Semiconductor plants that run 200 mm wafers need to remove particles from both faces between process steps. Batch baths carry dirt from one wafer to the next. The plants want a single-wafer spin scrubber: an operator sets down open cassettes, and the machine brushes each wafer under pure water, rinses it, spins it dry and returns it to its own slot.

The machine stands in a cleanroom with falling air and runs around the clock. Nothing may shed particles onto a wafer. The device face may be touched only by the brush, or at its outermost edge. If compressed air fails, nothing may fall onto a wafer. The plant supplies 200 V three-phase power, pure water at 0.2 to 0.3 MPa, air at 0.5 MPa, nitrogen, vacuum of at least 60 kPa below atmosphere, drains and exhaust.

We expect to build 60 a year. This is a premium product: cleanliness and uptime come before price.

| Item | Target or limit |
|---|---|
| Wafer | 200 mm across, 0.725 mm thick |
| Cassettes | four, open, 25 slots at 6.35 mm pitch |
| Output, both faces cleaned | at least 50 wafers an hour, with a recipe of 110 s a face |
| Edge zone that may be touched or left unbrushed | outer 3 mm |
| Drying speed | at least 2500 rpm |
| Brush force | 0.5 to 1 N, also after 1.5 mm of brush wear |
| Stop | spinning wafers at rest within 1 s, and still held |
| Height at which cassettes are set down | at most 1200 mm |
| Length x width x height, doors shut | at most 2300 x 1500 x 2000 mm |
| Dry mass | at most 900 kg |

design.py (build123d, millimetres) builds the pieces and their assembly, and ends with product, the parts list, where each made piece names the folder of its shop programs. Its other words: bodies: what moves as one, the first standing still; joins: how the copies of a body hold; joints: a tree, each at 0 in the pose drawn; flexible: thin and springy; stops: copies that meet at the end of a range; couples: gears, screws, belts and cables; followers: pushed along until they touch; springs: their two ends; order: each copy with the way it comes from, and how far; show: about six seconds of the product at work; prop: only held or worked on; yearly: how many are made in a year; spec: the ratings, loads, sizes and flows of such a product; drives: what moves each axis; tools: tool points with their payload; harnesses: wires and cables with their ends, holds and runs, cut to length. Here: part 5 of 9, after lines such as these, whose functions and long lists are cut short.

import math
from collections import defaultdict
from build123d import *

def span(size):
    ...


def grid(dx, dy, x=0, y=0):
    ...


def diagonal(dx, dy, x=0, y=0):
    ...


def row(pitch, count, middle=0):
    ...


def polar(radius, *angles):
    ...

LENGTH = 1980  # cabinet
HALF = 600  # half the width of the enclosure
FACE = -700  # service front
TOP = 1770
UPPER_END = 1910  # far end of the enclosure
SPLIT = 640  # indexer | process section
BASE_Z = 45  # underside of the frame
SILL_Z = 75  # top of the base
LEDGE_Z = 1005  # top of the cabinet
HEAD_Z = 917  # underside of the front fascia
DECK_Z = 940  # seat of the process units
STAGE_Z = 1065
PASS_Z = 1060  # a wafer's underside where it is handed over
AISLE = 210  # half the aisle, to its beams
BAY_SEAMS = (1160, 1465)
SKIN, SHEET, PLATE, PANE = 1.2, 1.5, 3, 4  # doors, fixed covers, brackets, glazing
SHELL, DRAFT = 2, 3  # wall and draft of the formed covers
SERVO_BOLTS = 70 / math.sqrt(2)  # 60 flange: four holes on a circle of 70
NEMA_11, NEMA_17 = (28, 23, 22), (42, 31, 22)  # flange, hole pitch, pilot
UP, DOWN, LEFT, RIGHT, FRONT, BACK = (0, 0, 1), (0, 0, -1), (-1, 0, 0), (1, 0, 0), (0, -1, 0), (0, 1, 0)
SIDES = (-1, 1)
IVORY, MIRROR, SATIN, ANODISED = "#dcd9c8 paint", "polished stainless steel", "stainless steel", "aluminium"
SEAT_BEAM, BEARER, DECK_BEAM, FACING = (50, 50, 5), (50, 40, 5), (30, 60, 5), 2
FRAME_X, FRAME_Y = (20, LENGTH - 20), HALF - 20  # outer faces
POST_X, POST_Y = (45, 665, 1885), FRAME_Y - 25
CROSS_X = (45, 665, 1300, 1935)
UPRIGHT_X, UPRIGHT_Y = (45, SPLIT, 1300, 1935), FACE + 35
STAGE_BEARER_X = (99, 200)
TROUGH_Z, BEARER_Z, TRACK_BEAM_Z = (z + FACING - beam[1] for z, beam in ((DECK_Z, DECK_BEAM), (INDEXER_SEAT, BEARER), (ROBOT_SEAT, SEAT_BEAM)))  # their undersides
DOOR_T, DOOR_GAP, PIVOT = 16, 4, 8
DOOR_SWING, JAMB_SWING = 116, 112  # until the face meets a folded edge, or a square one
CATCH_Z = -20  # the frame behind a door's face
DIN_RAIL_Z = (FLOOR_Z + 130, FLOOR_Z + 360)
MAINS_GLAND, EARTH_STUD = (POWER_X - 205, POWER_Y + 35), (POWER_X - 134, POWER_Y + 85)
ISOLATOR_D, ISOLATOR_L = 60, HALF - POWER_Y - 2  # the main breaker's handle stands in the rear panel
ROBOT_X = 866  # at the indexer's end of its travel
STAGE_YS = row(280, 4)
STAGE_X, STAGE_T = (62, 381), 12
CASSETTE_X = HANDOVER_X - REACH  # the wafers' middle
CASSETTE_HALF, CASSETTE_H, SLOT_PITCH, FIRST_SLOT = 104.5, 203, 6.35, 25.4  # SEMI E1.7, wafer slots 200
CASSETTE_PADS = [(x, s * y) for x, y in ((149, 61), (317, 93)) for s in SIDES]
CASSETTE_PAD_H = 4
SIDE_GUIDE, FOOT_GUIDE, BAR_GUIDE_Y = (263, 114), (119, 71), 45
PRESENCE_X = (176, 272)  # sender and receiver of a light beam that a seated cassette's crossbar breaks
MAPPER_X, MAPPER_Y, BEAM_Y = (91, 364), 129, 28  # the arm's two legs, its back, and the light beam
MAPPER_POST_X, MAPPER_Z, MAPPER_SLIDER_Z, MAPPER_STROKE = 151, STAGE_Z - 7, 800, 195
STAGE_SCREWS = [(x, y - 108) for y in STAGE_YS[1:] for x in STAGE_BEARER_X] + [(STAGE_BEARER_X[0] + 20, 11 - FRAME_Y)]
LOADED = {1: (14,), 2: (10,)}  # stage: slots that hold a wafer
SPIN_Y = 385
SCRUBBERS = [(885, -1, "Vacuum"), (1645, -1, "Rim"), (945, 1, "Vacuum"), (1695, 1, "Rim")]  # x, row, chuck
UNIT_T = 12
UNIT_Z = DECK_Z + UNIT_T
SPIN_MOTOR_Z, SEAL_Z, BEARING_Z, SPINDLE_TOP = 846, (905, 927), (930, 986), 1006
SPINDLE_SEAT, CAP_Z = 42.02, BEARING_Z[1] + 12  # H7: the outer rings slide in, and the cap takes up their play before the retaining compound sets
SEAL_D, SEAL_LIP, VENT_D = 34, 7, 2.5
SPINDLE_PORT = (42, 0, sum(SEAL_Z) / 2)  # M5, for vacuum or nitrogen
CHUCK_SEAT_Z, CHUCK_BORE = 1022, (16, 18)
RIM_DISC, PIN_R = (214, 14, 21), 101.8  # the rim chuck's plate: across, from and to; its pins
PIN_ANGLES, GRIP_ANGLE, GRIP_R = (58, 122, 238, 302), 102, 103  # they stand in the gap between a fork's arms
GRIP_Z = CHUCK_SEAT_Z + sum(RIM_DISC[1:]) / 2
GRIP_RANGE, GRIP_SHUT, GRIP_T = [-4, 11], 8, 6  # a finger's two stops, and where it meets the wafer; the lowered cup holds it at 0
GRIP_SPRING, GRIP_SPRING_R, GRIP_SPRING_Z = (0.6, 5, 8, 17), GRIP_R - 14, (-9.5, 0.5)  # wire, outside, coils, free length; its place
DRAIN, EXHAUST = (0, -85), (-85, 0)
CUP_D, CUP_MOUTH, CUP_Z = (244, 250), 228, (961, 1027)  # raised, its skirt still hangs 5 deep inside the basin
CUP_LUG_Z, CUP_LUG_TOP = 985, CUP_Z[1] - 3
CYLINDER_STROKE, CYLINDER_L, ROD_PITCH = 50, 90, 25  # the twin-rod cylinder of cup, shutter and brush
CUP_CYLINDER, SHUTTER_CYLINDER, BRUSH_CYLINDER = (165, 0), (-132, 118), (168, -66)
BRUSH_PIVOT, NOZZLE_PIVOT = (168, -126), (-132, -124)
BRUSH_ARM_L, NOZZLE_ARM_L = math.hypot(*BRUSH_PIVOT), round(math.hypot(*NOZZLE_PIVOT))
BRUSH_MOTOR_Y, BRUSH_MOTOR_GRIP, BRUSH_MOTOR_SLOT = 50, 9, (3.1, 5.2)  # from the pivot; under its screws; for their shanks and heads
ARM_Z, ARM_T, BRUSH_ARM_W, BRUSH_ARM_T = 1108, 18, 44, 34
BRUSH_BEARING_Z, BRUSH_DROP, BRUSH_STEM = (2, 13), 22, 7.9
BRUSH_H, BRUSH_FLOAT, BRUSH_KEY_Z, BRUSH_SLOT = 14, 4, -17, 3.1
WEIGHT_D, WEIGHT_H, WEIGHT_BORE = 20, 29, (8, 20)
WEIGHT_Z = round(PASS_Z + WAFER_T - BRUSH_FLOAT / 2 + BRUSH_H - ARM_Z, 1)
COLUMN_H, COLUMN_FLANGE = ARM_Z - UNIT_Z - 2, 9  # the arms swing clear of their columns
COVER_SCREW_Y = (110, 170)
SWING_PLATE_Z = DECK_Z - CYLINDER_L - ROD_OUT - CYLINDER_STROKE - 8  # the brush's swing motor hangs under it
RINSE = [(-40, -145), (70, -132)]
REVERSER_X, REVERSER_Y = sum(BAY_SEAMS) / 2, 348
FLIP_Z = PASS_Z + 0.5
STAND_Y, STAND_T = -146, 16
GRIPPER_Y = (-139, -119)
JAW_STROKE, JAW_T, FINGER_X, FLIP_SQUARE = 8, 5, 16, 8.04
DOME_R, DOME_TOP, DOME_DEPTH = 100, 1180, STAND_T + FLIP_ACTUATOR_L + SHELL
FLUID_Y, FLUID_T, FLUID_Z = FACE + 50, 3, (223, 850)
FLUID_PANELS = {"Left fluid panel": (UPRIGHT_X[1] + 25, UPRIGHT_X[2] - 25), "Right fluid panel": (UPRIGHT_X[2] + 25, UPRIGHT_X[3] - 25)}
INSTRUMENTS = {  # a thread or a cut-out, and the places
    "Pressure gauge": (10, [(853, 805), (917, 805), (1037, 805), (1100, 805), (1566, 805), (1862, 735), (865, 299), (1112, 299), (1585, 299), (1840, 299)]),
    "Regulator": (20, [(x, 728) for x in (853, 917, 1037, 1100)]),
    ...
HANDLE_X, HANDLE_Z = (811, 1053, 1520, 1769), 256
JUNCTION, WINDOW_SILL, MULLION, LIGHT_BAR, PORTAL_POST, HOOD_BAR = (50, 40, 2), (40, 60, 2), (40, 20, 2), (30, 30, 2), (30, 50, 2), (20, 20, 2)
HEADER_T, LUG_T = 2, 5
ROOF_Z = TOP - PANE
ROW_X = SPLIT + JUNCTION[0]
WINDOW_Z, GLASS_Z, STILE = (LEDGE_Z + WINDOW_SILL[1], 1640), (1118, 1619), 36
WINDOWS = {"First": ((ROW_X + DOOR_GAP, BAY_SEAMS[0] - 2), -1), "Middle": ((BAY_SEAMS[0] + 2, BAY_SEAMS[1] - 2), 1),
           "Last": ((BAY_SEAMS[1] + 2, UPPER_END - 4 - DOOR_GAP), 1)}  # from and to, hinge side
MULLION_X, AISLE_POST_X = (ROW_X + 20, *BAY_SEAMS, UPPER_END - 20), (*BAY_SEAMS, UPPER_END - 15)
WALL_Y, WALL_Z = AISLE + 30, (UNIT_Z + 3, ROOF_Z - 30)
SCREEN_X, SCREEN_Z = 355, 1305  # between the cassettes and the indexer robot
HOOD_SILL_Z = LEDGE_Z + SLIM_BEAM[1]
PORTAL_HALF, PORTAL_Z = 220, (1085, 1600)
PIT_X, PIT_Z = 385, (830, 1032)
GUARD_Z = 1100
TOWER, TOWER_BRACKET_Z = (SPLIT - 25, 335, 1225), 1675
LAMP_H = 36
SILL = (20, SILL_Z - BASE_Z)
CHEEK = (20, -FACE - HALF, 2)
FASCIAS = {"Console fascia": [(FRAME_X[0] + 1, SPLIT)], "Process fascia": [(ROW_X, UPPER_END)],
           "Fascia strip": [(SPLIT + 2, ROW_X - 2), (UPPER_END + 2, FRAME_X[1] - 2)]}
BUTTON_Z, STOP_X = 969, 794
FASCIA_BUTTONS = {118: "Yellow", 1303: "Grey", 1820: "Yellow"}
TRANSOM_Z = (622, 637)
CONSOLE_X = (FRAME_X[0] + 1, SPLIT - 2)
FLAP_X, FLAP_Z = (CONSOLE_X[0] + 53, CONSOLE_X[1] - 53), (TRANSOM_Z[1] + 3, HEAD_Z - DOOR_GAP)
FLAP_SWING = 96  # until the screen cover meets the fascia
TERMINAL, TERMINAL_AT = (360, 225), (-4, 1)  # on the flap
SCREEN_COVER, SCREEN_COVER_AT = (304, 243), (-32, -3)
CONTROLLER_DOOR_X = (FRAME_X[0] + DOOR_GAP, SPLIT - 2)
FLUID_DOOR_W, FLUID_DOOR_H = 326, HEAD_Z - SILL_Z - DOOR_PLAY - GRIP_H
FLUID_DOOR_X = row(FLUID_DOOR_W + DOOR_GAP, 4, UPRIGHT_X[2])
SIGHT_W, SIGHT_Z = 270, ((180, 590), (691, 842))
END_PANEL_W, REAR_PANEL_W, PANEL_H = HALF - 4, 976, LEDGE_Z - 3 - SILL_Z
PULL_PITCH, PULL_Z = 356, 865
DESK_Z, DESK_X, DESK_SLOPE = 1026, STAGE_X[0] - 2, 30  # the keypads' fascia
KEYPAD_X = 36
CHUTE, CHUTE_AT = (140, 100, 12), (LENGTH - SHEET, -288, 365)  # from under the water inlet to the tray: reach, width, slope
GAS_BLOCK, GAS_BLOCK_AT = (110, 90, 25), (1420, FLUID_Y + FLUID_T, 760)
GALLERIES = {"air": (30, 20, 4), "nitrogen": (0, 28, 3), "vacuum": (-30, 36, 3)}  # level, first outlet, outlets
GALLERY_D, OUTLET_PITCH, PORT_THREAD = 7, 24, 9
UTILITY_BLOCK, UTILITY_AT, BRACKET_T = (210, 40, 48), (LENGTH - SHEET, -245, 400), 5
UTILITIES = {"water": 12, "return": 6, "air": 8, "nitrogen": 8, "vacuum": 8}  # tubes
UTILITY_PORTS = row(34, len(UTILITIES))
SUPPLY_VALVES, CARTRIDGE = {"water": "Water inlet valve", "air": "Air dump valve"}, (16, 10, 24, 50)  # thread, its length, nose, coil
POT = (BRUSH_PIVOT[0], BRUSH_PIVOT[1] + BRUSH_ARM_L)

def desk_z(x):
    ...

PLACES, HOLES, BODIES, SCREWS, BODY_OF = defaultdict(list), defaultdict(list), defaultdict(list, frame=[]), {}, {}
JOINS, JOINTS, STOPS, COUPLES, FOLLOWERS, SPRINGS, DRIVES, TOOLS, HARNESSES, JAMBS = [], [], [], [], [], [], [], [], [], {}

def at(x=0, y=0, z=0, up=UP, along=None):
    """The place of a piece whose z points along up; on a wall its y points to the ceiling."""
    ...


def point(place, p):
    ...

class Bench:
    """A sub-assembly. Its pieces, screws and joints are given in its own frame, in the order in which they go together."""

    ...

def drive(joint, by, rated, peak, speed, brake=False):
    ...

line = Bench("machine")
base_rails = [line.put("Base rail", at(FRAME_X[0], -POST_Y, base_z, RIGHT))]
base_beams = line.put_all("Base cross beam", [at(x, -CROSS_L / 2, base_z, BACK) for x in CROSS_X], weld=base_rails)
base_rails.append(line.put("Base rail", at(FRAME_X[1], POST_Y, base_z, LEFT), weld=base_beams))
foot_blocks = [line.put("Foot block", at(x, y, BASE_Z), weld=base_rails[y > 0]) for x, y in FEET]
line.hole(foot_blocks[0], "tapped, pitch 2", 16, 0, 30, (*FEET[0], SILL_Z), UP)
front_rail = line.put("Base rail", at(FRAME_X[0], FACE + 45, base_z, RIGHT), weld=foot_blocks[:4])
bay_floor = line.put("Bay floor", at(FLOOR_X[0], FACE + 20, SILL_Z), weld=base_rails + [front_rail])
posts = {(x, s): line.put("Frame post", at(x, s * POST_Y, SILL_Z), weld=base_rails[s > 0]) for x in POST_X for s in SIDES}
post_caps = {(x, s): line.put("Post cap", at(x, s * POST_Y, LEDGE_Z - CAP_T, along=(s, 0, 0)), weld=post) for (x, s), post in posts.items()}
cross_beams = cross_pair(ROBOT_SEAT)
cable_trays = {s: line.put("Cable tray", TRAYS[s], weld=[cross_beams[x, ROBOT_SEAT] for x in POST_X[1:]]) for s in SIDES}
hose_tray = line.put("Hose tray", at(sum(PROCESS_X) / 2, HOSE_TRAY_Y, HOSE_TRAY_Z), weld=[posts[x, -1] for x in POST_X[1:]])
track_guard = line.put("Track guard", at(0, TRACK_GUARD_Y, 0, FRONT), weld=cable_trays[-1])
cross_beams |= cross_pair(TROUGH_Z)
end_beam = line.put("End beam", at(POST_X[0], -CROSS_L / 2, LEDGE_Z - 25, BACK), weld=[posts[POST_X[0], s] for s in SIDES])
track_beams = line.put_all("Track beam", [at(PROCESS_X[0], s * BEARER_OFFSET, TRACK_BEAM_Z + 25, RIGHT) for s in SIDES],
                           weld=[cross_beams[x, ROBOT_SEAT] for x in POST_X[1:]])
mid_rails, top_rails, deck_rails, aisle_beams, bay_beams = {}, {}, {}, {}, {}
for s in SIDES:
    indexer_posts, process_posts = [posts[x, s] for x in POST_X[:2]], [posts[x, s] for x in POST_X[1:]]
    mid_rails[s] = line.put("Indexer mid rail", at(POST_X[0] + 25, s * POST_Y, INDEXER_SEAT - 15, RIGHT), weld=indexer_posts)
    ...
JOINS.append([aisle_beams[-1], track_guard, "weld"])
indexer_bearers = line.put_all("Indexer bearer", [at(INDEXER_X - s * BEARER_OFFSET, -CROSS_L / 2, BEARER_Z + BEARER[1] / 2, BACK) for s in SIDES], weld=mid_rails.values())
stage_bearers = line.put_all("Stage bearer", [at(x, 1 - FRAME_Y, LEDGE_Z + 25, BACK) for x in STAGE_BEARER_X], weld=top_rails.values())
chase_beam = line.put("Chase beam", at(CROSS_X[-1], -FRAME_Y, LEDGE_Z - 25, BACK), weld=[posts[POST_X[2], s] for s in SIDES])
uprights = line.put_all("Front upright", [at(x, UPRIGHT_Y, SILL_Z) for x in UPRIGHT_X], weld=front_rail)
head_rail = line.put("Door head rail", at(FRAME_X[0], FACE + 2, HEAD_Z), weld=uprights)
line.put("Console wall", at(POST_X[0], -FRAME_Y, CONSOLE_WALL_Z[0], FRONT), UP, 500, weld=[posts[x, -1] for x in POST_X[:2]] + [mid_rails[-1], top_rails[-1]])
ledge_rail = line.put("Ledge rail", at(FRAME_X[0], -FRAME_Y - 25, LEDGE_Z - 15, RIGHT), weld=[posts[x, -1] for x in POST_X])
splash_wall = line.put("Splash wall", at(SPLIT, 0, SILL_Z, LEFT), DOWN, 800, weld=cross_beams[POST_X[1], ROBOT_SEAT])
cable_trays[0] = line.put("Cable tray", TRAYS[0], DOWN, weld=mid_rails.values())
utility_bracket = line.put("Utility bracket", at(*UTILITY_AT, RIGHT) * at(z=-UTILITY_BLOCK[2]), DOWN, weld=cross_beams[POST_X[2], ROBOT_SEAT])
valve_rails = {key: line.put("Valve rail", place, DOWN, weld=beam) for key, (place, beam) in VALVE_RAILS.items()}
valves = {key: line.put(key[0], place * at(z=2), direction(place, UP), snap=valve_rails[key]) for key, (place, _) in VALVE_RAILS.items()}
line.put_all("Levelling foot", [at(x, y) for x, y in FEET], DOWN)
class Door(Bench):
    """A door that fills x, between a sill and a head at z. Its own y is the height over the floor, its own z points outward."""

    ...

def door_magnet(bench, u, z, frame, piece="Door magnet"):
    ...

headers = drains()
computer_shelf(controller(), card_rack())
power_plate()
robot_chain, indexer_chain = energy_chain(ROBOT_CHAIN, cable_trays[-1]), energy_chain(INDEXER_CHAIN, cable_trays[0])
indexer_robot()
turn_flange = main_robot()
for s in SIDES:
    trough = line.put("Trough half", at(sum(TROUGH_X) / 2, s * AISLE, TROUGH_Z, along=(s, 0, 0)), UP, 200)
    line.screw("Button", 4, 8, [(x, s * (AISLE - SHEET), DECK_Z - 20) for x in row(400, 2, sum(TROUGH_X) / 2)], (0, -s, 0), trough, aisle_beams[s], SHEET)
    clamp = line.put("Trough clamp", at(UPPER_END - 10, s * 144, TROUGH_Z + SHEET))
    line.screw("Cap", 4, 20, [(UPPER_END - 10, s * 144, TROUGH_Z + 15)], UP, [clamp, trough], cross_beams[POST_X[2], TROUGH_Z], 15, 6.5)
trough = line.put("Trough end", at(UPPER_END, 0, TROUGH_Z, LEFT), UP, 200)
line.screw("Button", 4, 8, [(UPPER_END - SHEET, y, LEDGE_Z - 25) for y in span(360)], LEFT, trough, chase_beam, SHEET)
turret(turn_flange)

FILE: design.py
def stages():
    mapper_posts = []
    for k, y in enumerate(STAGE_YS, 1):
        b, face = Bench(f"mapper lift {k}", at(y=y)), STAGE_BEARER_X[0] + 25
        lift = b.joint(f"mapper {k}", "slide", "frame", (MAPPER_POST_X, MAPPER_Y, MAPPER_SLIDER_Z), UP, [0, MAPPER_STROKE])
        slide = b.unit([("Mapper slide", "frame"), ("Mapper slider", lift)], at(face + 24.5, MAPPER_Y - 14, MAPPER_SLIDER_Z))
        post = b.put("Mapper post", at(MAPPER_POST_X, MAPPER_Y, MAPPER_SLIDER_Z, BACK), BACK, body=lift)
        b.screw("Cap", 4, 16, [(MAPPER_POST_X, MAPPER_Y + 4, z) for z in row(24, 2, MAPPER_SLIDER_Z)], BACK, post, slide[1], 8)
        drive(lift, slide, 60, 120, 100, brake=True)
        line.fit(b, UP, 400)
        wall = SEAT_BEAM[2]
        line.screw("Cap", 4, 12, [(face - wall, y + MAPPER_Y - 32, z) for z in row(22, 2, LEDGE_Z + 25)], LEFT, stage_bearers[0], slide[0], wall, SEAT_BEAM[0] - wall)
        mapper_posts.append(post)
    deck = Bench("cassette deck")
    plate = deck.put("Stage plate", at(STAGE_X[0], 0, STAGE_Z))
    pads = []
    for y in STAGE_YS:
        b = Bench("stage", at(0, y, STAGE_Z), deck.steps)
        for s in SIDES:
            for piece, (x, v), along in (("Side guide", SIDE_GUIDE, (s, 0, 0)), ("Foot guide", FOOT_GUIDE, RIGHT)):
                guide = b.put(piece, at(x, s * v, along=along))
                b.screw("Cap", 4, 16, [(x, s * v, -5.5)], DOWN, plate, guide, 5.5, STAGE_T - 5.5)
            guide = b.put("Bar guide", at(CASSETTE_X, s * BAR_GUIDE_Y))
            b.screw("Button", 4, 10, [(CASSETTE_X, s * BAR_GUIDE_Y, 4)], UP, guide, plate, 4)
        pads.append(b.put_all("Cassette pad", [at(*p) for p in CASSETTE_PADS], press=plate))
        for p in CASSETTE_PADS:
            b.hole(plate, "reamed", 6, 0, STAGE_T, (*p, 0), UP)
        bar = b.put("Sensor bar", at(sum(PRESENCE_X) / 2))
        for x in PRESENCE_X:
            switch = b.put("Cassette switch", at(x, 0, 5))
            b.screw("Button", 3, 20, [(x, v, 13) for v in span(7)], UP, [switch, bar], plate, 13)
    line.fit(deck, UP, 100)
    for x, y in STAGE_SCREWS:
        line.screw("Cap", 5, 12, [(x, y, STAGE_Z - 5)], UP, plate, stage_bearers[x == STAGE_BEARER_X[1]], STAGE_T - 5, 5)
    for k, (y, post) in enumerate(zip(STAGE_YS, mapper_posts)):
        b, lift = Bench(f"mapper head {k + 1}", at(y=y)), BODY_OF[post]
        arm = b.put("Mapper arm", at(MAPPER_POST_X, MAPPER_Y, MAPPER_Z), body=lift)
        for x in MAPPER_X:
            sensor = b.put("Mapping sensor", at(x, BEAM_Y, MAPPER_Z + 6), body=lift)
            b.screw("Cap", 3, 12, [(x, BEAM_Y + 2, MAPPER_Z + 12)], UP, sensor, arm, 6)
        line.fit(b, UP, 60)
        line.screw("Cap", 4, 16, [(x, y + MAPPER_Y, MAPPER_Z + 6) for x in row(21, 2, MAPPER_POST_X)], UP, arm, post, 6)
        if k in LOADED:
            c = Bench(f"cassette {k + 1}", at(CASSETTE_X, y, STAGE_Z + CASSETTE_PAD_H))
            cassette = c.put("Cassette", at(), rests=pads[k])
            c.put_all("Wafer", [at(z=FIRST_SLOT + (slot - 0.5) * SLOT_PITCH + 2.3) for slot in LOADED[k]], RIGHT, 220, rests=cassette)
            line.fit(c, UP, 60)


stages()


def bearing_6004(bench, place, way, shaft, housing_body):
    inner, outer = bench.unit([("Bearing 6004 inner ring", BODY_OF[shaft]), ("Bearing 6004 outer ring", housing_body)], place, way, 100)
    JOINS.append([inner, shaft, "press"])
    return outer


def set_screw(bench, p, way, into, wall):
    """An M4 set screw whose tip bears at p, through a wall of that thickness."""
    SCREWS["Set screw M4x6"] = {"bought": "ISO4026 M4x6", "finish": SATIN}
    bench.hole(into, "tapped through", 4, -wall, 0, p, way)
    bench.put("Set screw M4x6", at(*(Vector(p) + Vector(way) * 6), way), way, wall + 2, BODY_OF[into])


def lift_cylinder(bench, name, plate, spot):
    """A cylinder under the unit's plate, its rods standing up through it."""
    slide = bench.joint(name, "slide", "frame", (*spot, DECK_Z), UP, [0, CYLINDER_STROKE])
    cylinder = bench.unit([("Lift cylinder body", "frame"), ("Lift cylinder rods", slide)], at(*spot, DECK_Z), DOWN)
    bench.screw("Cap", 4, 16, [(x, spot[1], UNIT_Z - 4) for x in row(44, 2, spot[0])], UP, plate, cylinder[0], 8, 4)
    drive(slide, cylinder, 200, 200, 100)  # two bores of 16 at 0.5 MPa
    return slide, cylinder[1]


def rim_chuck(bench, k, spin):
    b = Bench(f"rim chuck unit {k}", bench.origin)
    chuck, top = b.put("Rim chuck", at(z=CHUCK_SEAT_Z), body=spin), CHUCK_SEAT_Z + RIM_DISC[2]
    for p in polar(PIN_R, *PIN_ANGLES):
        b.hole(chuck, "reamed", 4, 0, RIM_DISC[2] - RIM_DISC[1], (*p, top), UP)
        b.put("Chuck pin", at(*p, top), body=spin, press=chuck)
    for name, outward in zip(("first", "second"), polar(1, GRIP_ANGLE, GRIP_ANGLE + 180)):
        f = Bench("grip", b.origin * at(along=(*outward, 0)), b.steps)
        grip = f.joint(f"{name} grip {k}", "hinge", spin, (GRIP_R, 0, GRIP_Z), FRONT, GRIP_RANGE)
        foot, head = [(GRIP_SPRING_R, 0, GRIP_Z + z) for z in GRIP_SPRING_Z]
        under = CHUCK_SEAT_Z + RIM_DISC[1]
        f.hole(chuck, "counterbore", GRIP_SPRING[1] + 0.2, 0, head[2] - under, (GRIP_SPRING_R, 0, under), DOWN)
        SPRINGS.append({"copy": f.put("Grip spring", at(*foot), DOWN, 10, spin), "from": [grip, point(f.origin, foot)], "to": [spin, point(f.origin, head)]})
        finger = f.put("Grip finger", at(GRIP_R, 0, GRIP_Z, FRONT), RIGHT, 30, grip)
        FOLLOWERS.append({"joint": grip, "between": [finger, f"Splash cup-{k}"], "toward": 1})
        STOPS.extend({"joint": grip, "at": end, "between": [finger, chuck]} for end in GRIP_RANGE)
        f.hole(chuck, "axle", 1.95, -2, 18, (GRIP_R, 8, GRIP_Z), BACK)
        f.put("Grip finger axle", at(GRIP_R, -8, GRIP_Z, BACK), BACK, 20, spin, press=chuck)
    bench.fit(b, UP, 80)
    return chuck


def spindle(b, k, plate, chuck_kind):
    spin, s, r = b.joint(f"spindle {k}", "hinge", "frame", (0, 0, DECK_Z), UP), Bench(f"spindle unit {k}", b.origin), Bench(f"spindle rotor {k}", b.origin)
    housing = s.put("Spindle housing", at(z=DECK_Z))
    s.put("Rotary seal", at(z=SEAL_Z[0]), UP, 120, press=housing)
    shaft = r.put("Spindle shaft", at(z=DECK_Z), body=spin)
    rings = [bearing_6004(r, at(z=z), way, shaft, "frame") for z, way in zip(BEARING_Z, (DOWN, UP))]
    s.fit(r, UP, 150)
    JOINS.extend([ring, housing, "glue"] for ring in rings)  # retaining compound
    s.put("Bearing cap", at(z=CAP_Z))
    coupling = s.put("Spin coupling", at(z=SPIN_MOTOR_Z + 10), DOWN, 80, spin, clamp=shaft)
    motor = s.unit([("Spin motor case", "frame"), ("Spin motor shaft", spin)], at(z=SPIN_MOTOR_Z), DOWN)
    s.screw("Cap", 5, 16, [(*p, SPIN_MOTOR_Z - 7.5) for p in grid(SERVO_BOLTS, SERVO_BOLTS)], DOWN, motor[0], housing, 7.5)
    s.port(housing, 5, 4.2, 27, SPINDLE_PORT, RIGHT)
    s.hole(housing, "clear", VENT_D, 0, 27, (-SPINDLE_PORT[0], 0, (SEAL_Z[1] + BEARING_Z[0]) / 2 - 0.2), LEFT)  # a vent: what passes the upper lip does not pass the bearings
    for hub in (17, 47):  # a key reaches the clamp screw of each of the coupling's hubs
        s.hole(housing, "access", 12, 0, 20, (0, -42, SPIN_MOTOR_Z + hub), FRONT)
    JOINS.append([coupling, motor[1], "clamp"])
    drive(spin, motor, 1.27, 3.8, 18000)
    b.fit(s, DOWN, 150)
    b.screw("Cap", 5, 20, [(*p, DECK_Z - 10) for p in polar(49, 0, 120, 240)], DOWN, housing, plate, 10)
    b.put("Basin", at(z=UNIT_Z), UP, 120, rests=plate)
    if chuck_kind == "Rim":
        chuck = rim_chuck(b, k, spin)
        b.hole(chuck, "access", 4.5, 0, 23, (41, 0, CHUCK_SEAT_Z + 10), RIGHT)
    else:
        b.put("Chuck seal", at(z=CHUCK_SEAT_Z + CHUCK_BORE[1] - 0.6), body=spin)
        chuck = b.put("Vacuum chuck", at(z=CHUCK_SEAT_Z), body=spin)
    set_screw(b, (7, 0, CHUCK_SEAT_Z + 10), RIGHT, chuck, 11)
    if k == 1:
        b.put("Wafer", at(z=PASS_Z), body=spin, rests=chuck)


def brush_arm(b, k, plate):
    x, y = BRUSH_PIVOT
    lift = b.joint(f"brush lift {k}", "slide", "frame", (x, y, UNIT_Z), UP, [0, CYLINDER_STROKE])
    swing = b.joint(f"brush swing {k}", "hinge", lift, (x, y, ARM_Z), UP, [0, 60], after={lift: CYLINDER_STROKE, f"cup {k}": CYLINDER_STROKE})
    rotor = b.joint(f"brush motor {k}", "hinge", swing, (x, y + BRUSH_MOTOR_Y, ARM_Z), UP)
    spin = b.joint(f"brush {k}", "hinge", swing, (x, y + BRUSH_ARM_L, ARM_Z), UP)
    b.put("Arm column", at(*BRUSH_PIVOT, UNIT_Z), press=plate)
    # the cylinder hangs head down and lifts the brush as it draws in
    cylinder = b.unit([("Brush cylinder body", "frame"), ("Brush cylinder rods", lift, at(z=CYLINDER_STROKE))], at(*BRUSH_CYLINDER, DECK_Z - CYLINDER_L, DOWN), DOWN)
    b.screw("Cap", 4, 16, [(u, BRUSH_CYLINDER[1], UNIT_Z - 4) for u in row(44, 2, x)], UP, plate, cylinder[0], 8, 4)
    drive(lift, cylinder, 150, 150, 50)
    d = Bench(f"brush swing drive {k}", b.origin * at(x, y, SWING_PLATE_Z))
    carrier = d.put("Swing motor plate", at(), body=lift)
    motor = d.unit([("Swing motor case", lift), ("Swing motor shaft", swing)], at(), DOWN)
    d.screw("Cap", 3, 12, [(*p, 8) for p in diagonal(NEMA_17[1], NEMA_17[1])], UP, carrier, motor[0], 8)
    shaft = d.put("Brush pivot shaft", at(z=9), body=swing)
    set_screw(d, (3.5, 0, 18), RIGHT, shaft, 6.5)
    drive(swing, motor, 2, 3, 60)
    b.fit(d, DOWN, 400)
    b.screw("Cap", 4, 16, [(u, BRUSH_CYLINDER[1], SWING_PLATE_Z) for u in row(ROD_PITCH, 2, x)], DOWN, carrier, cylinder[1], 8)
    a = Bench(f"brush head {k}", b.origin * at(x, y, ARM_Z))
    arm = a.put("Brush arm", at(), body=swing)
    inner, outer = a.unit([("Brush bearing inner ring", spin), ("Brush bearing outer ring", swing)], at(0, BRUSH_ARM_L, BRUSH_BEARING_Z[0]))
    JOINS.append([outer, arm, "glue"])
    quill, pulley_z = a.put("Brush spindle", at(0, BRUSH_ARM_L), body=spin, glue=inner), BRUSH_BEARING_Z[1] + 2
    driven = a.put("Belt pulley", at(0, BRUSH_ARM_L, pulley_z), body=spin, clamp=quill)
    motor = a.unit([("Brush motor case", swing), ("Brush motor shaft", rotor)], at(0, BRUSH_MOTOR_Y, BRUSH_ARM_T, DOWN))
    a.screw("Cap", 2.5, 12, [(*p, BRUSH_ARM_T - BRUSH_MOTOR_GRIP) for p in diagonal(NEMA_11[1], NEMA_11[1], 0, BRUSH_MOTOR_Y)], DOWN, [], motor[0], BRUSH_MOTOR_GRIP,
            via=[(0, 0, -BRUSH_ARM_T)])
    belt = a.put("Brush belt", at(0, (BRUSH_ARM_L + BRUSH_MOTOR_Y) / 2, pulley_z + 11.5, along=BACK), None, body=swing)
    COUPLES.append({"follows": rotor, "drive": spin, "between": [motor[1], driven], "belt": belt})
    drive(spin, motor, 0.03, 0.05, 1800)
    floating = a.joint(f"brush float {k}", "slide", spin, (0, BRUSH_ARM_L, BRUSH_KEY_Z), UP, [0, BRUSH_FLOAT], holds_by="load")
    weight = a.put("Brush weight", at(0, BRUSH_ARM_L, WEIGHT_Z), DOWN, body=floating)
    key, = a.screw("Cap", 3, 8, [(WEIGHT_D / 2 - 1, BRUSH_ARM_L, BRUSH_KEY_Z)], RIGHT, [], weight, 0, 1)
    STOPS.append({"joint": floating, "at": 0, "between": [key, quill]})
    a.hole(weight, "tapped through", 5, 0, WEIGHT_H - WEIGHT_BORE[1], (0, BRUSH_ARM_L, WEIGHT_Z), DOWN)
    a.put("Brush", at(0, BRUSH_ARM_L, WEIGHT_Z), DOWN, body=floating)
    cover = a.put("Brush arm cover", at(z=BRUSH_ARM_T), body=swing)
    a.screw("Button", 3, 8, [(s * 16, v, BRUSH_ARM_T + SHELL) for s, v in zip(SIDES, COVER_SCREW_Y)], UP, cover, arm, SHELL)
    b.fit(a, UP, 100)
    set_screw(b, (x + 7, y, ARM_Z + 10), RIGHT, arm, 15)


def nozzle_arm(b, k, plate):
    n = Bench("nozzle arm", b.origin * at(*NOZZLE_PIVOT), b.steps)
    swing = n.joint(f"nozzle swing {k}", "hinge", "frame", (0, 0, ARM_Z), DOWN, [0, 55], after={f"cup {k}": CYLINDER_STROKE})
    column, d = n.put("Nozzle column", at(z=UNIT_Z)), Bench(f"nozzle swing drive {k}", n.origin)
    motor = d.unit([("Swing motor case", "frame"), ("Swing motor shaft", swing)], at(z=DECK_Z))
    set_screw(d, (3.5, 0, DECK_Z + 18), RIGHT, d.put("Nozzle pivot shaft", at(z=DECK_Z + 9), body=swing), 6.5)
    n.fit(d, DOWN, 220)
    n.screw("Cap", 3, 25, [(*p, UNIT_Z + COLUMN_FLANGE) for p in diagonal(NEMA_17[1], NEMA_17[1])], UP, [column, plate], motor[0], UNIT_T + COLUMN_FLANGE)
    arm = n.put("Nozzle arm", at(z=ARM_Z), body=swing)
    set_screw(n, (7, 0, ARM_Z + 10), RIGHT, arm, 8)
    n.hole(arm, "tapped, pitch 1", 16, 0, ARM_T, (0, NOZZLE_ARM_L, ARM_Z), DOWN)
    n.put("Sonic nozzle", at(0, NOZZLE_ARM_L, ARM_Z), DOWN, 34, swing)
    drive(swing, motor, 2, 3, 60)


def unit_place(k):
    x, side, _ = SCRUBBERS[k - 1]
    return at(x, side * SPIN_Y, along=(-side, 0, 0))


def unit_cylinders(k):
    """The cylinders of a unit's cup, shutter and brush."""
    return f"Lift cylinder body-{2 * k - 1}", f"Lift cylinder body-{2 * k}", f"Brush cylinder body-{k}"


def scrubber(k, side, chuck_kind):
    b = Bench(f"scrubber {k}", unit_place(k))
    plate = b.put("Unit plate", at(z=DECK_Z))
    spindle(b, k, plate, chuck_kind)
    slide, rods = lift_cylinder(b, f"cup {k}", plate, CUP_CYLINDER)
    c = Bench(f"cup weldment {k}", b.origin)
    lug = c.put("Cup lug", at(z=CUP_LUG_Z), RIGHT, body=slide, weld=c.put("Splash cup", at(z=CUP_Z[0]), body=slide))
    b.fit(c, UP, 120)
    b.screw("Cap", 4, 40, [(u, CUP_CYLINDER[1], CUP_LUG_Z + 30) for u in row(ROD_PITCH, 2, CUP_CYLINDER[0])], UP, lug, rods, 30, CUP_LUG_TOP - CUP_LUG_Z - 30)
    slide, rods = lift_cylinder(b, f"shutter {k}", plate, SHUTTER_CYLINDER)
    shutter = b.put("Shutter", at(*SHUTTER_CYLINDER, CUP_LUG_Z), body=slide)
    b.screw("Cap", 4, 10, [(u, SHUTTER_CYLINDER[1], CUP_LUG_Z + 2) for u in row(ROD_PITCH, 2, SHUTTER_CYLINDER[0])], UP, shutter, rods, 2)
    b.put("Brush pot", at(*POT, UNIT_Z), press=plate)
    b.put_all("Rinse nozzle", [at(u, v, UNIT_Z, along=(-u, -v, 0)) for u, v in RINSE], glue=plate)
    brush_arm(b, k, plate)
    nozzle_arm(b, k, plate)
    for piece, spot, header in zip(("Drain pipe", "Exhaust pipe"), (DRAIN, EXHAUST), headers[side]):  # they stay when the unit is lifted off
        line.put(piece, b.origin * at(*spot, UNIT_Z), UP, 900, weld=header)
    line.fit(b)
    for v, beam in ((SPIN_Y - FRAME_Y + 15, deck_rails[side]), (SPIN_Y - AISLE - 15, aisle_beams[side])):
        line.screw("Cap", 6, 20, [point(b.origin, (u, v, UNIT_Z)) for u in (-90, 140)], UP, plate, beam, UNIT_T)


for number, unit in enumerate(SCRUBBERS, 1):
    scrubber(number, *unit[1:])


def reverser(k, side):
    b = Bench(f"reverser unit {k}", at(REVERSER_X, side * REVERSER_Y, along=(-side, 0, 0)))
    flip = b.joint(f"reverser {k}", "hinge", "frame", (0, STAND_Y, FLIP_Z), BACK, [0, 180])
    base = b.put("Reverser base", at(0, STAND_Y, DECK_Z))
    stand = b.put("Reverser stand", at(0, STAND_Y, FLIP_Z, BACK))
    b.screw("Cap", 6, 20, [(x, STAND_Y - STAND_T / 2, DECK_Z) for x in span(70)], DOWN, base, stand, UNIT_T)
    actuator = b.unit([("Flip actuator case", "frame"), ("Flip actuator shaft", flip)], at(0, STAND_Y - STAND_T, FLIP_Z, BACK), FRONT)
    b.screw("Cap", 4, 20, [(x, STAND_Y - 4.5, FLIP_Z) for x in span(53)], BACK, stand, actuator[0], STAND_T - 4.5, 4.5)
    h = Bench(f"reverser head {k}", b.origin)
    hub = h.put("Flip hub", at(0, STAND_Y, FLIP_Z, BACK), body=flip)
    jaws = {s: h.joint(f"{hand} jaw {k}", "slide", flip, (s * FINGER_X, GRIPPER_Y[1], FLIP_Z), (s, 0, 0), [0, JAW_STROKE]) for s, hand in zip(SIDES, ("left", "right"))}
    fingers = [("Gripper finger", jaws[s], at(-s * FINGER_X, 0, GRIPPER_Y[1] - GRIPPER_Y[0], along=(s, 0, 0))) for s in SIDES]
    gripper, *fingers = h.unit([("Gripper body", flip), *fingers], at(0, GRIPPER_Y[0], FLIP_Z, BACK), BACK)
    h.screw("Cap", 3, 8, [(x, GRIPPER_Y[0] - 2.5, z) for x, z in diagonal(36, 30, 0, FLIP_Z)], FRONT, hub, gripper, 2.5, 3.5)
    JOINS.append([bearing_6004(h, at(0, STAND_Y - 12, FLIP_Z, BACK), FRONT, hub, "frame"), stand, "press"])
    for s, finger in zip(SIDES, fingers):
        jaw = h.put("Reverser jaw", at(0, 0, FLIP_Z, (0, 0, s), (s, 0, 0)), (0, 0, s), body=jaws[s])
        h.screw("Cap", 3, 10, [(x, GRIPPER_Y[1] + 9, FLIP_Z + s * JAW_T / 2) for x in row(10, 2, s * FINGER_X)], (0, 0, s), jaw, finger, JAW_T)
        drive(jaws[s], [gripper, finger], 12, 12, 40)
    b.fit(h, BACK, 60)
    drive(flip, actuator, 1.5, 1.5, 180)
    cover = b.put("Reverser cover", at(0, STAND_Y, UNIT_Z, BACK), UP, 250)
    b.screw("Button", 4, 10, [(x, STAND_Y - DOME_DEPTH, FLIP_Z - 12) for x in span(44)], FRONT, cover, actuator[0], SHELL)
    line.fit(b, UP, 300)
    for x, beam in zip(BAY_SEAMS, bay_beams[side]):
        line.screw("Cap", 6, 20, [(x, side * (REVERSER_Y - STAND_Y + 30), UNIT_Z)], UP, base, beam, UNIT_T)


for number, side in enumerate(SIDES, 1):
    reverser(number, side)


def gas_manifold(b, panel):
    (x, y, z), (length, _, thick) = GAS_BLOCK_AT, GAS_BLOCK
    manifold = b.put("Gas manifold", at(x, y, z, BACK), BACK)
    for level, first, outlets in GALLERIES.values():
        b.hole(manifold, "clear", GALLERY_D, 0, first + (outlets - 1) * OUTLET_PITCH + 2, (x, y + thick / 2, z + level), LEFT)
    b.screw("Button", 5, 10, [(u, FLUID_Y, v) for u, v in diagonal(length - 24, 30, x + length / 2, z)], FRONT, panel, manifold, FLUID_T)


def fluid_panels():
    for (piece, (x0, x1)), beside in zip(FLUID_PANELS.items(), (uprights[1:3], uprights[2:])):
        b = Bench(f"{piece.lower()} unit")
        panel = b.put(piece, at(x0, FLUID_Y, FLUID_Z[0], FRONT))
        for instrument, (size, spots) in INSTRUMENTS.items():
            for p in [(x, FLUID_Y, z) for x, z in spots if x0 < x < x1]:
                if isinstance(size, tuple):
                    b.put(instrument, at(*p, FRONT), FRONT, snap=panel)
                else:
                    b.hole(panel, "tapped, pitch 1", size, 0, FLUID_T, p, FRONT)
                    b.put(instrument, at(*p, FRONT), FRONT)
        b.put_all("Panel handle", [at(x, FLUID_Y, HANDLE_Z, FRONT) for x in HANDLE_X if x0 < x < x1], FRONT, weld=panel)
        if x0 < GAS_BLOCK_AT[0] < x1:
            gas_manifold(b, panel)
        line.fit(b, FRONT, 150)
        for x, way, upright in zip((x0 + FLUID_T, x1 - FLUID_T), (RIGHT, LEFT), beside):
            line.screw("Button", 5, 10, [(x, UPRIGHT_Y, z) for z in (250, 670)], way, panel, upright, FLUID_T)


def utility_block():
    ports, (x, y, z) = line.put("Utility block", at(*UTILITY_AT, RIGHT), RIGHT), UTILITY_AT
    line.screw("Cap", 6, 50, [(x - 6.5, *p) for p in diagonal(UTILITY_BLOCK[0] - 24, 20, y, z)], RIGHT, ports, utility_bracket, UTILITY_BLOCK[2] - 6.5, 6.5)
    d, threaded, nose, _ = CARTRIDGE
    for use, piece in SUPPLY_VALVES.items():
        p = Vector(UTILITY_AT) + (-UTILITY_BLOCK[2] / 2, UTILITY_PORTS[list(UTILITIES).index(use)], UTILITY_BLOCK[1] / 2)
        line.hole(ports, "tapped blind, pitch 1", d, 0, threaded + 1, p, UP)
        line.hole(ports, "clear", d - 3, 0, nose + 1, p, UP)
        line.put(piece, at(*p), UP, nose + 5)


fluid_panels()
utility_block()

def pit_liners():
    face = SPLIT - SHEET
    grille = line.put("Pit grille", at(SPLIT, 0, PIT_Z[0], LEFT), UP, 300)
    line.screw("Button", 4, 8, [(face, y, TROUGH_Z - 25) for y in row(500, 3)], LEFT, grille, cross_beams[POST_X[1], TROUGH_Z], SHEET)
    for s in SIDES:
        middle = (PIT_X + SPLIT - 2) / 2
        side = line.put("Pit side liner", at(middle, s * (FRAME_Y - 20 - SHEET), STAGE_Z, along=(s, 0, 0)), UP, 500)
        line.screw("Button", 4, 8, [(x, s * (FRAME_Y - 20 - SHEET), LEDGE_Z - 25) for x in row(180, 2, middle)], (0, -s, 0), side, top_rails[s], SHEET)


def enclosure_side(s):
    """One row's frame with its half of the hood, TIG welded flat. Gives the bench and its members by name."""
    b, m, turned_round = Bench(f"{'rear' if s > 0 else 'front'} enclosure frame"), {}, (s, 0, 0)
    m["sill"] = b.put("Window sill", at(ROW_X, s * (HALF - 20), LEDGE_Z + 30, RIGHT))
    m["junction"] = b.put("Junction post", at(POST_X[1], s * (HALF - 20), LEDGE_Z, along=turned_round), LEFT, weld=m["sill"])
    m["mullions"] = b.put_all("Mullion", [at(x, s * (HALF - 30), WINDOW_Z[0], along=turned_round) for x in MULLION_X], weld=m["sill"])
    jamb = b.put("End jamb", at(UPPER_END - 2, s * (HALF - 10), WINDOW_Z[0]), weld=m["sill"])
    m["header"] = b.put("Window header", at((ROW_X + UPPER_END) / 2, s * HALF, WINDOW_Z[1], along=turned_round), weld=m["mullions"] + [jamb, m["junction"]])
    m["ties"] = b.put_all("Roof tie", [at(x, s * WALL_Y, ROOF_Z - 15, (0, s, 0)) for x in AISLE_POST_X[::2]], (0, -s, 0), weld=m["header"])
    m["rail"] = b.put("Aisle top rail", at(SPLIT + 30, s * (AISLE + 15), ROOF_Z - 15, RIGHT), weld=m["ties"])
    m["posts"] = b.put_all("Aisle post", [at(x, s * (AISLE + 15), DECK_Z) for x in AISLE_POST_X], DOWN, weld=m["rail"])
    y = s * (HALF - 10)
    m["hood sill"] = b.put("Hood sill", at(20, y, LEDGE_Z + 25, RIGHT), LEFT, weld=m["junction"])
    m["screen post"] = b.put("Hood screen post", at(SCREEN_X, y, HOOD_SILL_Z, along=turned_round), weld=m["hood sill"])
    m["hood rail"] = b.put("Hood top rail", at(20, y, ROOF_Z - 10, RIGHT), weld=[m["junction"], m["screen post"]])
    m["corner"] = b.put("Hood corner post", at(10, y, LEDGE_Z, along=turned_round), LEFT, weld=[m["hood sill"], m["hood rail"]])
    m["lugs"] = [b.put(piece, at(x, s * (POST_Y - 15), LEDGE_Z, along=turned_round), DOWN, weld=m[to])
                 for piece, x, to in zip(("Hood lug", "Enclosure lug", "Enclosure lug"), POST_X, ("hood sill", "junction", "sill"))]
    cap = b.put("Junction cap", at(POST_X[1], s * (HALF - 20), TOP - 2, along=turned_round))
    b.screw("Button", 4, 8, [(x, s * HALF, TOP - 11) for x in row(26, 2, POST_X[1])], (0, s, 0), m["junction"], cap, 2)
    return b, m


def glaze_row(b, s, m, portal):
    out, name = (0, s, 0), "rear" if s > 0 else "front"
    wall = b.put(f"{name.title()} aisle wall", at(SPLIT + 1, s * (WALL_Y + PANE / 2), WALL_Z[0], FRONT), DOWN, 800)
    for x, post in ((SPLIT + 15, portal), (AISLE_POST_X[2], m["posts"][2])):
        b.screw("Button", 4, 10, [(x, s * (WALL_Y + PANE), z) for z in (1150, 1650)], out, wall, post, PANE)
    b.put_all("Bay partition", [at(x, s * (WALL_Y + PANE), WALL_Z[0], (s, 0, 0)) for x in (BAY_SEAMS[0] + 12, BAY_SEAMS[1] - 12)], DOWN, 800, weld=wall)
    end = b.put("Bay end pane", at(UPPER_END + PANE / 2, s * WALL_Y, LEDGE_Z + 3, (s, 0, 0)), RIGHT, weld=wall)
    b.screw("Button", 4, 10, [(UPPER_END + PANE, s * (HALF - 30), z) for z in (1100, 1600)], RIGHT, end, m["mullions"][3], PANE)
    pane = b.put("Hood side pane", at(0, s * (HALF + PANE / 2), HOOD_SILL_Z - 25, FRONT), out)
    for member, spots in (("corner", [(10, z) for z in row(267, 3, 1367)]), ("hood sill", [(SPLIT - 30, HOOD_SILL_Z - 12)]), ("hood rail", [(SPLIT - 30, ROOF_Z - 10)])):
        b.screw("Button", 4, 10, [(x, s * (HALF + PANE), z) for x, z in spots], out, pane, m[member], PANE)
    for k, (place, (x, hand)) in enumerate(WINDOWS.items()):
        window = Door(f"{name} window {k + 1}", f"{place} window sash", x, s * HALF, WINDOW_Z, hand, JAMB_SWING if (k, s) == (2, -1) else DOOR_SWING)
        window.glaze(f"{place} window pane", sum(GLASS_Z) / 2)
        window.knob(18, 1625)
        window.hang(b, m["sill"], m["header"], m["mullions"][k + (s * hand > 0)], 1560, screwed=True)


def enclosure():
    b = Bench("enclosure")
    (front, f), (rear, r) = (enclosure_side(s) for s in SIDES)
    b.fit(front, FRONT, 60)
    across = [("Portal beam", SPLIT + 15, JUNCTION[1] - HALF, ROOF_Z - 15, "junction"), ("Aisle tie", AISLE_POST_X[2], -AISLE, ROOF_Z - 15, "rail"),
              ("Hood cross rail", 10, -FRAME_Y, WINDOW_Z[1] + 10, "corner"), ("Hood cross rail", 10, -FRAME_Y, ROOF_Z - 10, "corner"),
              ("Hood cross rail", SCREEN_X, -FRAME_Y, SCREEN_Z + 10, "screen post"), ("Hood cross rail", SCREEN_X, -FRAME_Y, ROOF_Z - 10, "hood rail")]
    beam, _, *rails = members = [b.put(piece, at(x, y, z, BACK), BACK, weld=f[to]) for piece, x, y, z, to in across]
    b.fit(rear, BACK, 60)
    JOINS.extend([member, r[entry[4]], "weld"] for member, entry in zip(members, across))
    portals = b.put_all("Portal post", [at(SPLIT + 15, s * (WALL_Y - 25), DECK_Z) for s in SIDES], DOWN, weld=beam)

    wall = Bench("bulkhead with signal tower")
    bulkhead = wall.put("Bulkhead", at(SPLIT, 0, PIT_Z[1], LEFT))
    lamps = [(f"{colour} lamp", "frame", at(z=k * LAMP_H)) for k, colour in enumerate(("Red", "Amber", "Green"))]
    tower = wall.unit([("Tower base", "frame"), *lamps], at(*TOWER), LEFT)
    wall.screw("Button", 4, 8, [(SPLIT, y, z) for y, z in diagonal(28, 70, TOWER[1], TOWER_BRACKET_Z)], RIGHT, bulkhead, tower[0], SHEET)
    b.fit(wall, LEFT, 60)
    guard = b.put("Portal pane", at(SPLIT, 0, PORTAL_Z[0], LEFT), LEFT)
    b.put("Fork guard", at(ROBOT_X, 0, GUARD_Z), RIGHT, glue=guard)
    end = b.put("Aisle end pane", at(UPPER_END, 0, LEDGE_Z + 3, RIGHT), RIGHT)
    for s, m, portal in zip(SIDES, (f, r), portals):
        b.screw("Button", 4, 8, [(SPLIT - SHEET, s * (HALF - 30), z) for z in (1100, 1720)], LEFT, bulkhead, m["junction"], SHEET)
        b.screw("Button", 3, 8, [(SPLIT - PANE, s * (PORTAL_HALF - 12), z) for z in (1115, 1400)], LEFT, guard, portal, PANE)
        b.screw("Button", 4, 10, [(UPPER_END + PANE, s * (AISLE + 15), z) for z in (1100, 1600)], RIGHT, end, m["posts"][2], PANE)
        glaze_row(b, s, m, portal)
    for piece, x, z, (low, high) in (("Hood end pane", 0, WINDOW_Z[1], rails[:2]), ("Hood screen", SCREEN_X - 10, SCREEN_Z, rails[2:])):
        pane = b.put(piece, at(x, 0, z, LEFT), LEFT)
        b.screw("Button", 4, 10, [(x - PANE, 0, z + 10)], LEFT, pane, low, PANE)
        b.screw("Button", 4, 10, [(x - PANE, y, ROOF_Z - 10) for y in span(1000)], LEFT, pane, high, PANE)
    line.fit(b, UP, 500)
    for s, m in zip(SIDES, (f, r)):
        for x, lug in zip(POST_X, m["lugs"]):
            line.screw("Cap", 6, 12, [(x, s * (POST_Y - 15), LEDGE_Z + LUG_T)], UP, lug, post_caps[x, s], LUG_T, via=[(25 if x == POST_X[1] else -20, 0, 0), (0, 0, 800)])
    hood_roof, roof = line.put("Hood roof", at(z=ROOF_Z)), line.put("Process roof", at(SPLIT, 0, ROOF_Z))
    line.screw("Button", 4, 10, [(SCREEN_X, y, TOP) for y in span(1100)], UP, hood_roof, rails[3], PANE)
    for s, m in zip(SIDES, (f, r)):
        line.screw("Button", 4, 10, [(REVERSER_X, s * (AISLE + 15), TOP)], UP, roof, m["rail"], PANE)


pit_liners()
enclosure()


def sills():
    """Gives the front, rear, near and far sill."""
    bars = []
    for piece, x, y, way, into, screws in (("Front sill", LENGTH / 2, FACE + SILL[0], FRONT, front_rail, row(600, 4)),
                                           ("Rear sill", LENGTH / 2, FRAME_Y, BACK, base_rails[1], row(1200, 2)),
                                           ("End sill", FRAME_X[0], (FRAME_Y - HALF) / 2, LEFT, base_beams[0], row(800, 2)),
                                           ("End sill", FRAME_X[1], (FRAME_Y - HALF) / 2, RIGHT, base_beams[-1], row(800, 2))):
        b = Bench("sill", at(x, y, BASE_Z, way), line.steps)
        bars.append(b.put(piece, at()))
        b.screw("Button", 5, 25, [(u, SILL[1] / 2, SILL[0]) for u in screws], UP, bars[-1], into, SILL[0], play=0.5)
    for s, x, upright in ((-1, FRAME_X[0], uprights[0]), (1, FRAME_X[1], uprights[-1])):
        b, middle = Bench(f"{'far' if s > 0 else 'near'} cheek"), (x + s * CHEEK[0] / 2, (FACE - HALF) / 2)
        cheek = b.put("Cheek", at(*middle, LEDGE_Z, DOWN, LEFT) if s > 0 else at(*middle, BASE_Z))
        b.put("Cheek cap", at(*middle, LEDGE_Z), weld=cheek)
        line.fit(b, (s, 0, 0), 60)
        line.screw("Cap", 4, 10, [(x + s * CHEEK[2], UPRIGHT_Y, z) for z in row(700, 2, (BASE_Z + LEDGE_Z) / 2)], (s, 0, 0), cheek, upright, CHEEK[2], CHEEK[0] - CHEEK[2])
    return bars


def console():
    """The operator's terminal on a flap that swings up to a desk. Gives the transom under it."""
    b = Bench("console", at(sum(CONSOLE_X) / 2, FACE, 0, FRONT))
    transom = b.put("Transom", at(0, TRANSOM_Z[0]))
    b.put("Flap stop", at(0, TRANSOM_Z[1]), BACK, weld=transom)
    half, pivot_z = (FLAP_X[1] - FLAP_X[0]) / 2, FLAP_Z[1] - PIVOT
    stiles = b.put_all("Console stile", [at(s * (half + 28), TRANSOM_Z[1], -PIVOT, BACK, (0, 0, s)) for s in SIDES], BACK)
    for s, stile in zip(SIDES, stiles):
        JOINS.append([stile, transom, "weld"])
    f, tilt = Bench("console flap unit", b.origin * at(0, sum(FLAP_Z) / 2)), "console flap"
    flap = f.put("Console flap", at(), body=tilt)
    terminal = f.put("Operator terminal", at(*TERMINAL_AT), body=tilt, snap=flap)
    f.put("Screen cover", at(*SCREEN_COVER_AT, 5), body=tilt, glue=terminal)  # taped on
    for u in span(424):
        f.hole(flap, "clear", 10.1, 0, SHEET, (u, -110, 0), UP)
        f.put("Flap button", at(u, -110), UP, 20, tilt, snap=flap)
    b.fit(f, UP, 100)
    for s, stile in zip(SIDES, stiles):
        hinge = b.unit([("Flap hinge body", tilt), ("Flap hinge shaft", "frame")], at(s * (half - SHEET), pivot_z, -PIVOT, (s, 0, 0), (0, 0, -s)), [(-s * 15, 0, 0), (0, 0, -30)])
        b.hole(stile, "reamed", 6, 0, 9, (s * (half + 3), pivot_z, -PIVOT), (-s, 0, 0))
        b.hole(flap, "clear", 6.4, 0, SHEET, (s * half, pivot_z, -PIVOT), (s, 0, 0))
        JOINS.append([hinge[1], stile, "press"])
        b.screw("Button", 3, 8, [(s * (half - 32), FLAP_Z[1], -PIVOT)], BACK, flap, hinge[0], SHEET)
    b.joint(tilt, "hinge", "frame", (0, pivot_z, -PIVOT), LEFT, [0, FLAP_SWING], holds_by=hinge)
    line.fit(b, FRONT, 100)
    for x, upright in ((CONSOLE_X[0] + 30, uprights[0]), (CONSOLE_X[1] - 10, uprights[1])):
        line.screw("Cap", 5, 20, [(x, FACE + 5, sum(TRANSOM_Z) / 2)], FRONT, transom, upright, 15, 5)
    return transom


def front_doors(sill, transom):
    door = Door("controller door", "Controller door", CONTROLLER_DOOR_X, FACE, (SILL_Z, TRANSOM_Z[0]), -1, grip="Controller door grip")
    door.knob(18, 558)
    door.hang(line, sill, transom, uprights[1], 500)
    for k, x in enumerate(FLUID_DOOR_X, 1):
        door = Door(f"fluid door {k}", f"Fluid door {k}", row(FLUID_DOOR_W, 2, x), FACE, (SILL_Z, HEAD_Z), 1 if k % 2 else -1, grip="Fluid door grip")
        door.glaze("Fluid door pane", (SIGHT_Z[0][0] + SIGHT_Z[1][1]) / 2)
        if k in (2, 3):
            door.knob(14, 857)
        door.hang(line, sill, head_rail, uprights[1 + k // 2], 500, catch="Fluid door catch", inset=11 if k == 4 else 10)  # flows are set while it runs


def fascias():
    for piece, (x0, x1) in [(piece, x) for piece, spans in FASCIAS.items() for x in spans]:
        b = Bench("fascia", at(x0, FACE, BUTTON_Z, FRONT), line.steps)
        sheet = b.put(piece, at(), UP, 120)
        line.screw("Button", 4, 8, [(x, -HALF - 15, LEDGE_Z + SHEET) for x in row(540, 1 + (x1 - x0) // 600, (x0 + x1) / 2)], UP, sheet, ledge_rail, SHEET)
        buttons = {x: ("Button bezel", f"{colour} button") for x, colour in FASCIA_BUTTONS.items()} | {STOP_X: ("Stop shroud", "Stop button")}
        for x, parts in buttons.items():
            if x0 < x < x1:
                JOINS.append([b.unit([(part, "frame") for part in parts], at(x - x0))[0], sheet, "snap"])
    b = Bench("keypad desk")
    desk = b.put("Keypad fascia", at(z=LEDGE_Z))
    (x, z), = polar(1, 90 + DESK_SLOPE)
    b.put_all("Stage keypad", [at(KEYPAD_X, y - 4, desk_z(KEYPAD_X), (x, 0, z), FRONT) for y in STAGE_YS], (x, 0, z), 20, glue=desk)
    line.fit(b, LEFT, 80)
    line.screw("Button", 4, 8, [(FRAME_X[0] - SHEET, y, LEDGE_Z - 11) for y in span(900)], LEFT, desk, end_beam, SHEET)


def utility_wall():
    b = Bench("utility wall")
    panel = b.put("Utility panel", at(LENGTH, 0, SILL_Z, RIGHT))
    b.put("Drip chute", at(*CHUTE_AT), LEFT, weld=panel)
    line.fit(b, RIGHT, CHUTE[0] + 20)
    return panel


def lift_off_panel(name, piece, place, sill, jamb, catch, pulls=(), mains=False):
    """It stands on two pins in the sill and leans on a magnet. Over the mains a screw locks it, and the main breaker's handle passes it."""
    b, p = Bench(name, place, line.steps), Bench(name, place)
    panel = p.put(piece, at(0, SILL_Z + PANEL_H / 2), magnet=door_magnet(b, *catch, jamb))
    for u in pulls:
        p.put("Panel pull", at(u, PULL_Z), weld=panel)
    for u in span(440):
        b.hole(sill, "tapped", 4, 0, 7.5, (u, SILL_Z, -PIVOT), BACK)
        b.hole(panel, "clear", 5.2, -SKIN, 0, (u, SILL_Z, -PIVOT), BACK)
        b.put("Panel pin", at(u, SILL_Z, -PIVOT, BACK), BACK, 20)
    b.fit(p, [(0, 2.8, 0), (0, 0, 60)])
    if mains:
        lock = (catch[0] - 160, catch[1], 0)
        b.hole(panel, "clear", 8.5, 0, SKIN, lock, UP)
        b.hole(jamb, "tapped", 5, -CATCH_Z, 8 - CATCH_Z, lock, UP)
        b.put("Panel lock screw", at(*lock), UP, 30)
        line.hole(panel, "clear", ISOLATOR_D + 7, 0, SKIN, (MAINS_GLAND[0], HALF, DIN_RAIL_Z[0]), BACK)


front_sill, rear_sill, near_sill, far_sill = sills()
front_doors(front_sill, console())
fascias()
utility_panel = utility_wall()
line.screw("Button", 4, 8, [(CROSS_X[-1], y, LEDGE_Z + SHEET) for y in span(900)], UP, utility_panel, chase_beam, SHEET)
line.screw("Button", 4, 8, [(LENGTH - 11, y, SILL_Z + SHEET) for y in span(600)], UP, utility_panel, far_sill, SHEET)
for number, side in enumerate(SIDES, 1):
    lift_off_panel(f"end cover {number}", "End panel", at(0, side * HALF / 2, 0, LEFT), near_sill, end_beam, (0, LEDGE_Z - 34), span(PULL_PITCH))
for number, (middle, rail, catch) in enumerate(zip(row(REAR_PANEL_W + 2, 2, LENGTH / 2 + 8), (top_rails[1], deck_rails[1]), ((163, LEDGE_Z - 25), (-163, DECK_Z - 30))), 1):
    lift_off_panel(f"rear cover {number}", ("Mains panel", "Rear panel")[number - 1], at(middle, HALF, 0, BACK), rear_sill, rail, catch, mains=number == 1)

# ---------------------------------------------------------------- Wiring
CORE_COLOURS = ["white", "brown", "green", "yellow", "grey", "pink", "blue", "red", "black", "violet", "orange", "beige", "white-green", "brown-green", "white-yellow"]
FRONT_UNITS, REAR_UNITS = ([k for k, unit in enumerate(SCRUBBERS, 1) if unit[1] == s] for s in SIDES)
ROWS = {-1: ("Front", FRONT_UNITS), 1: ("Rear", REAR_UNITS)}


def eased(corners, radius):
    """The points of a way through the corners, each rounded to the radius or as far as its legs allow."""
    legs = [b - a for a, b in zip(corners, corners[1:])]
    halves = [0] + [math.radians(a.get_angle(b)) / 2 for a, b in zip(legs, legs[1:])] + [0]
    wanted = [radius * math.tan(half) for half in halves]
    shares = [min(1, leg.length / (a + b + 0.01)) for leg, a, b in zip(legs, wanted, wanted[1:])]
    points = corners[:1]
    for k, corner in enumerate(corners[1:-1], 1):
        cut = wanted[k] * min(shares[k - 1:k + 1])
        a, b = corner - legs[k - 1].normalized() * cut, corner + legs[k].normalized() * cut
        for t in row(0.25, 5, 0.5):
            weights = ((1 - t) ** 2, 2 * t * (1 - t) * math.cos(halves[k]), t * t)
            points.append((a * weights[0] + corner * weights[1] + b * weights[2]) / sum(weights))
    return points + corners[-1:]
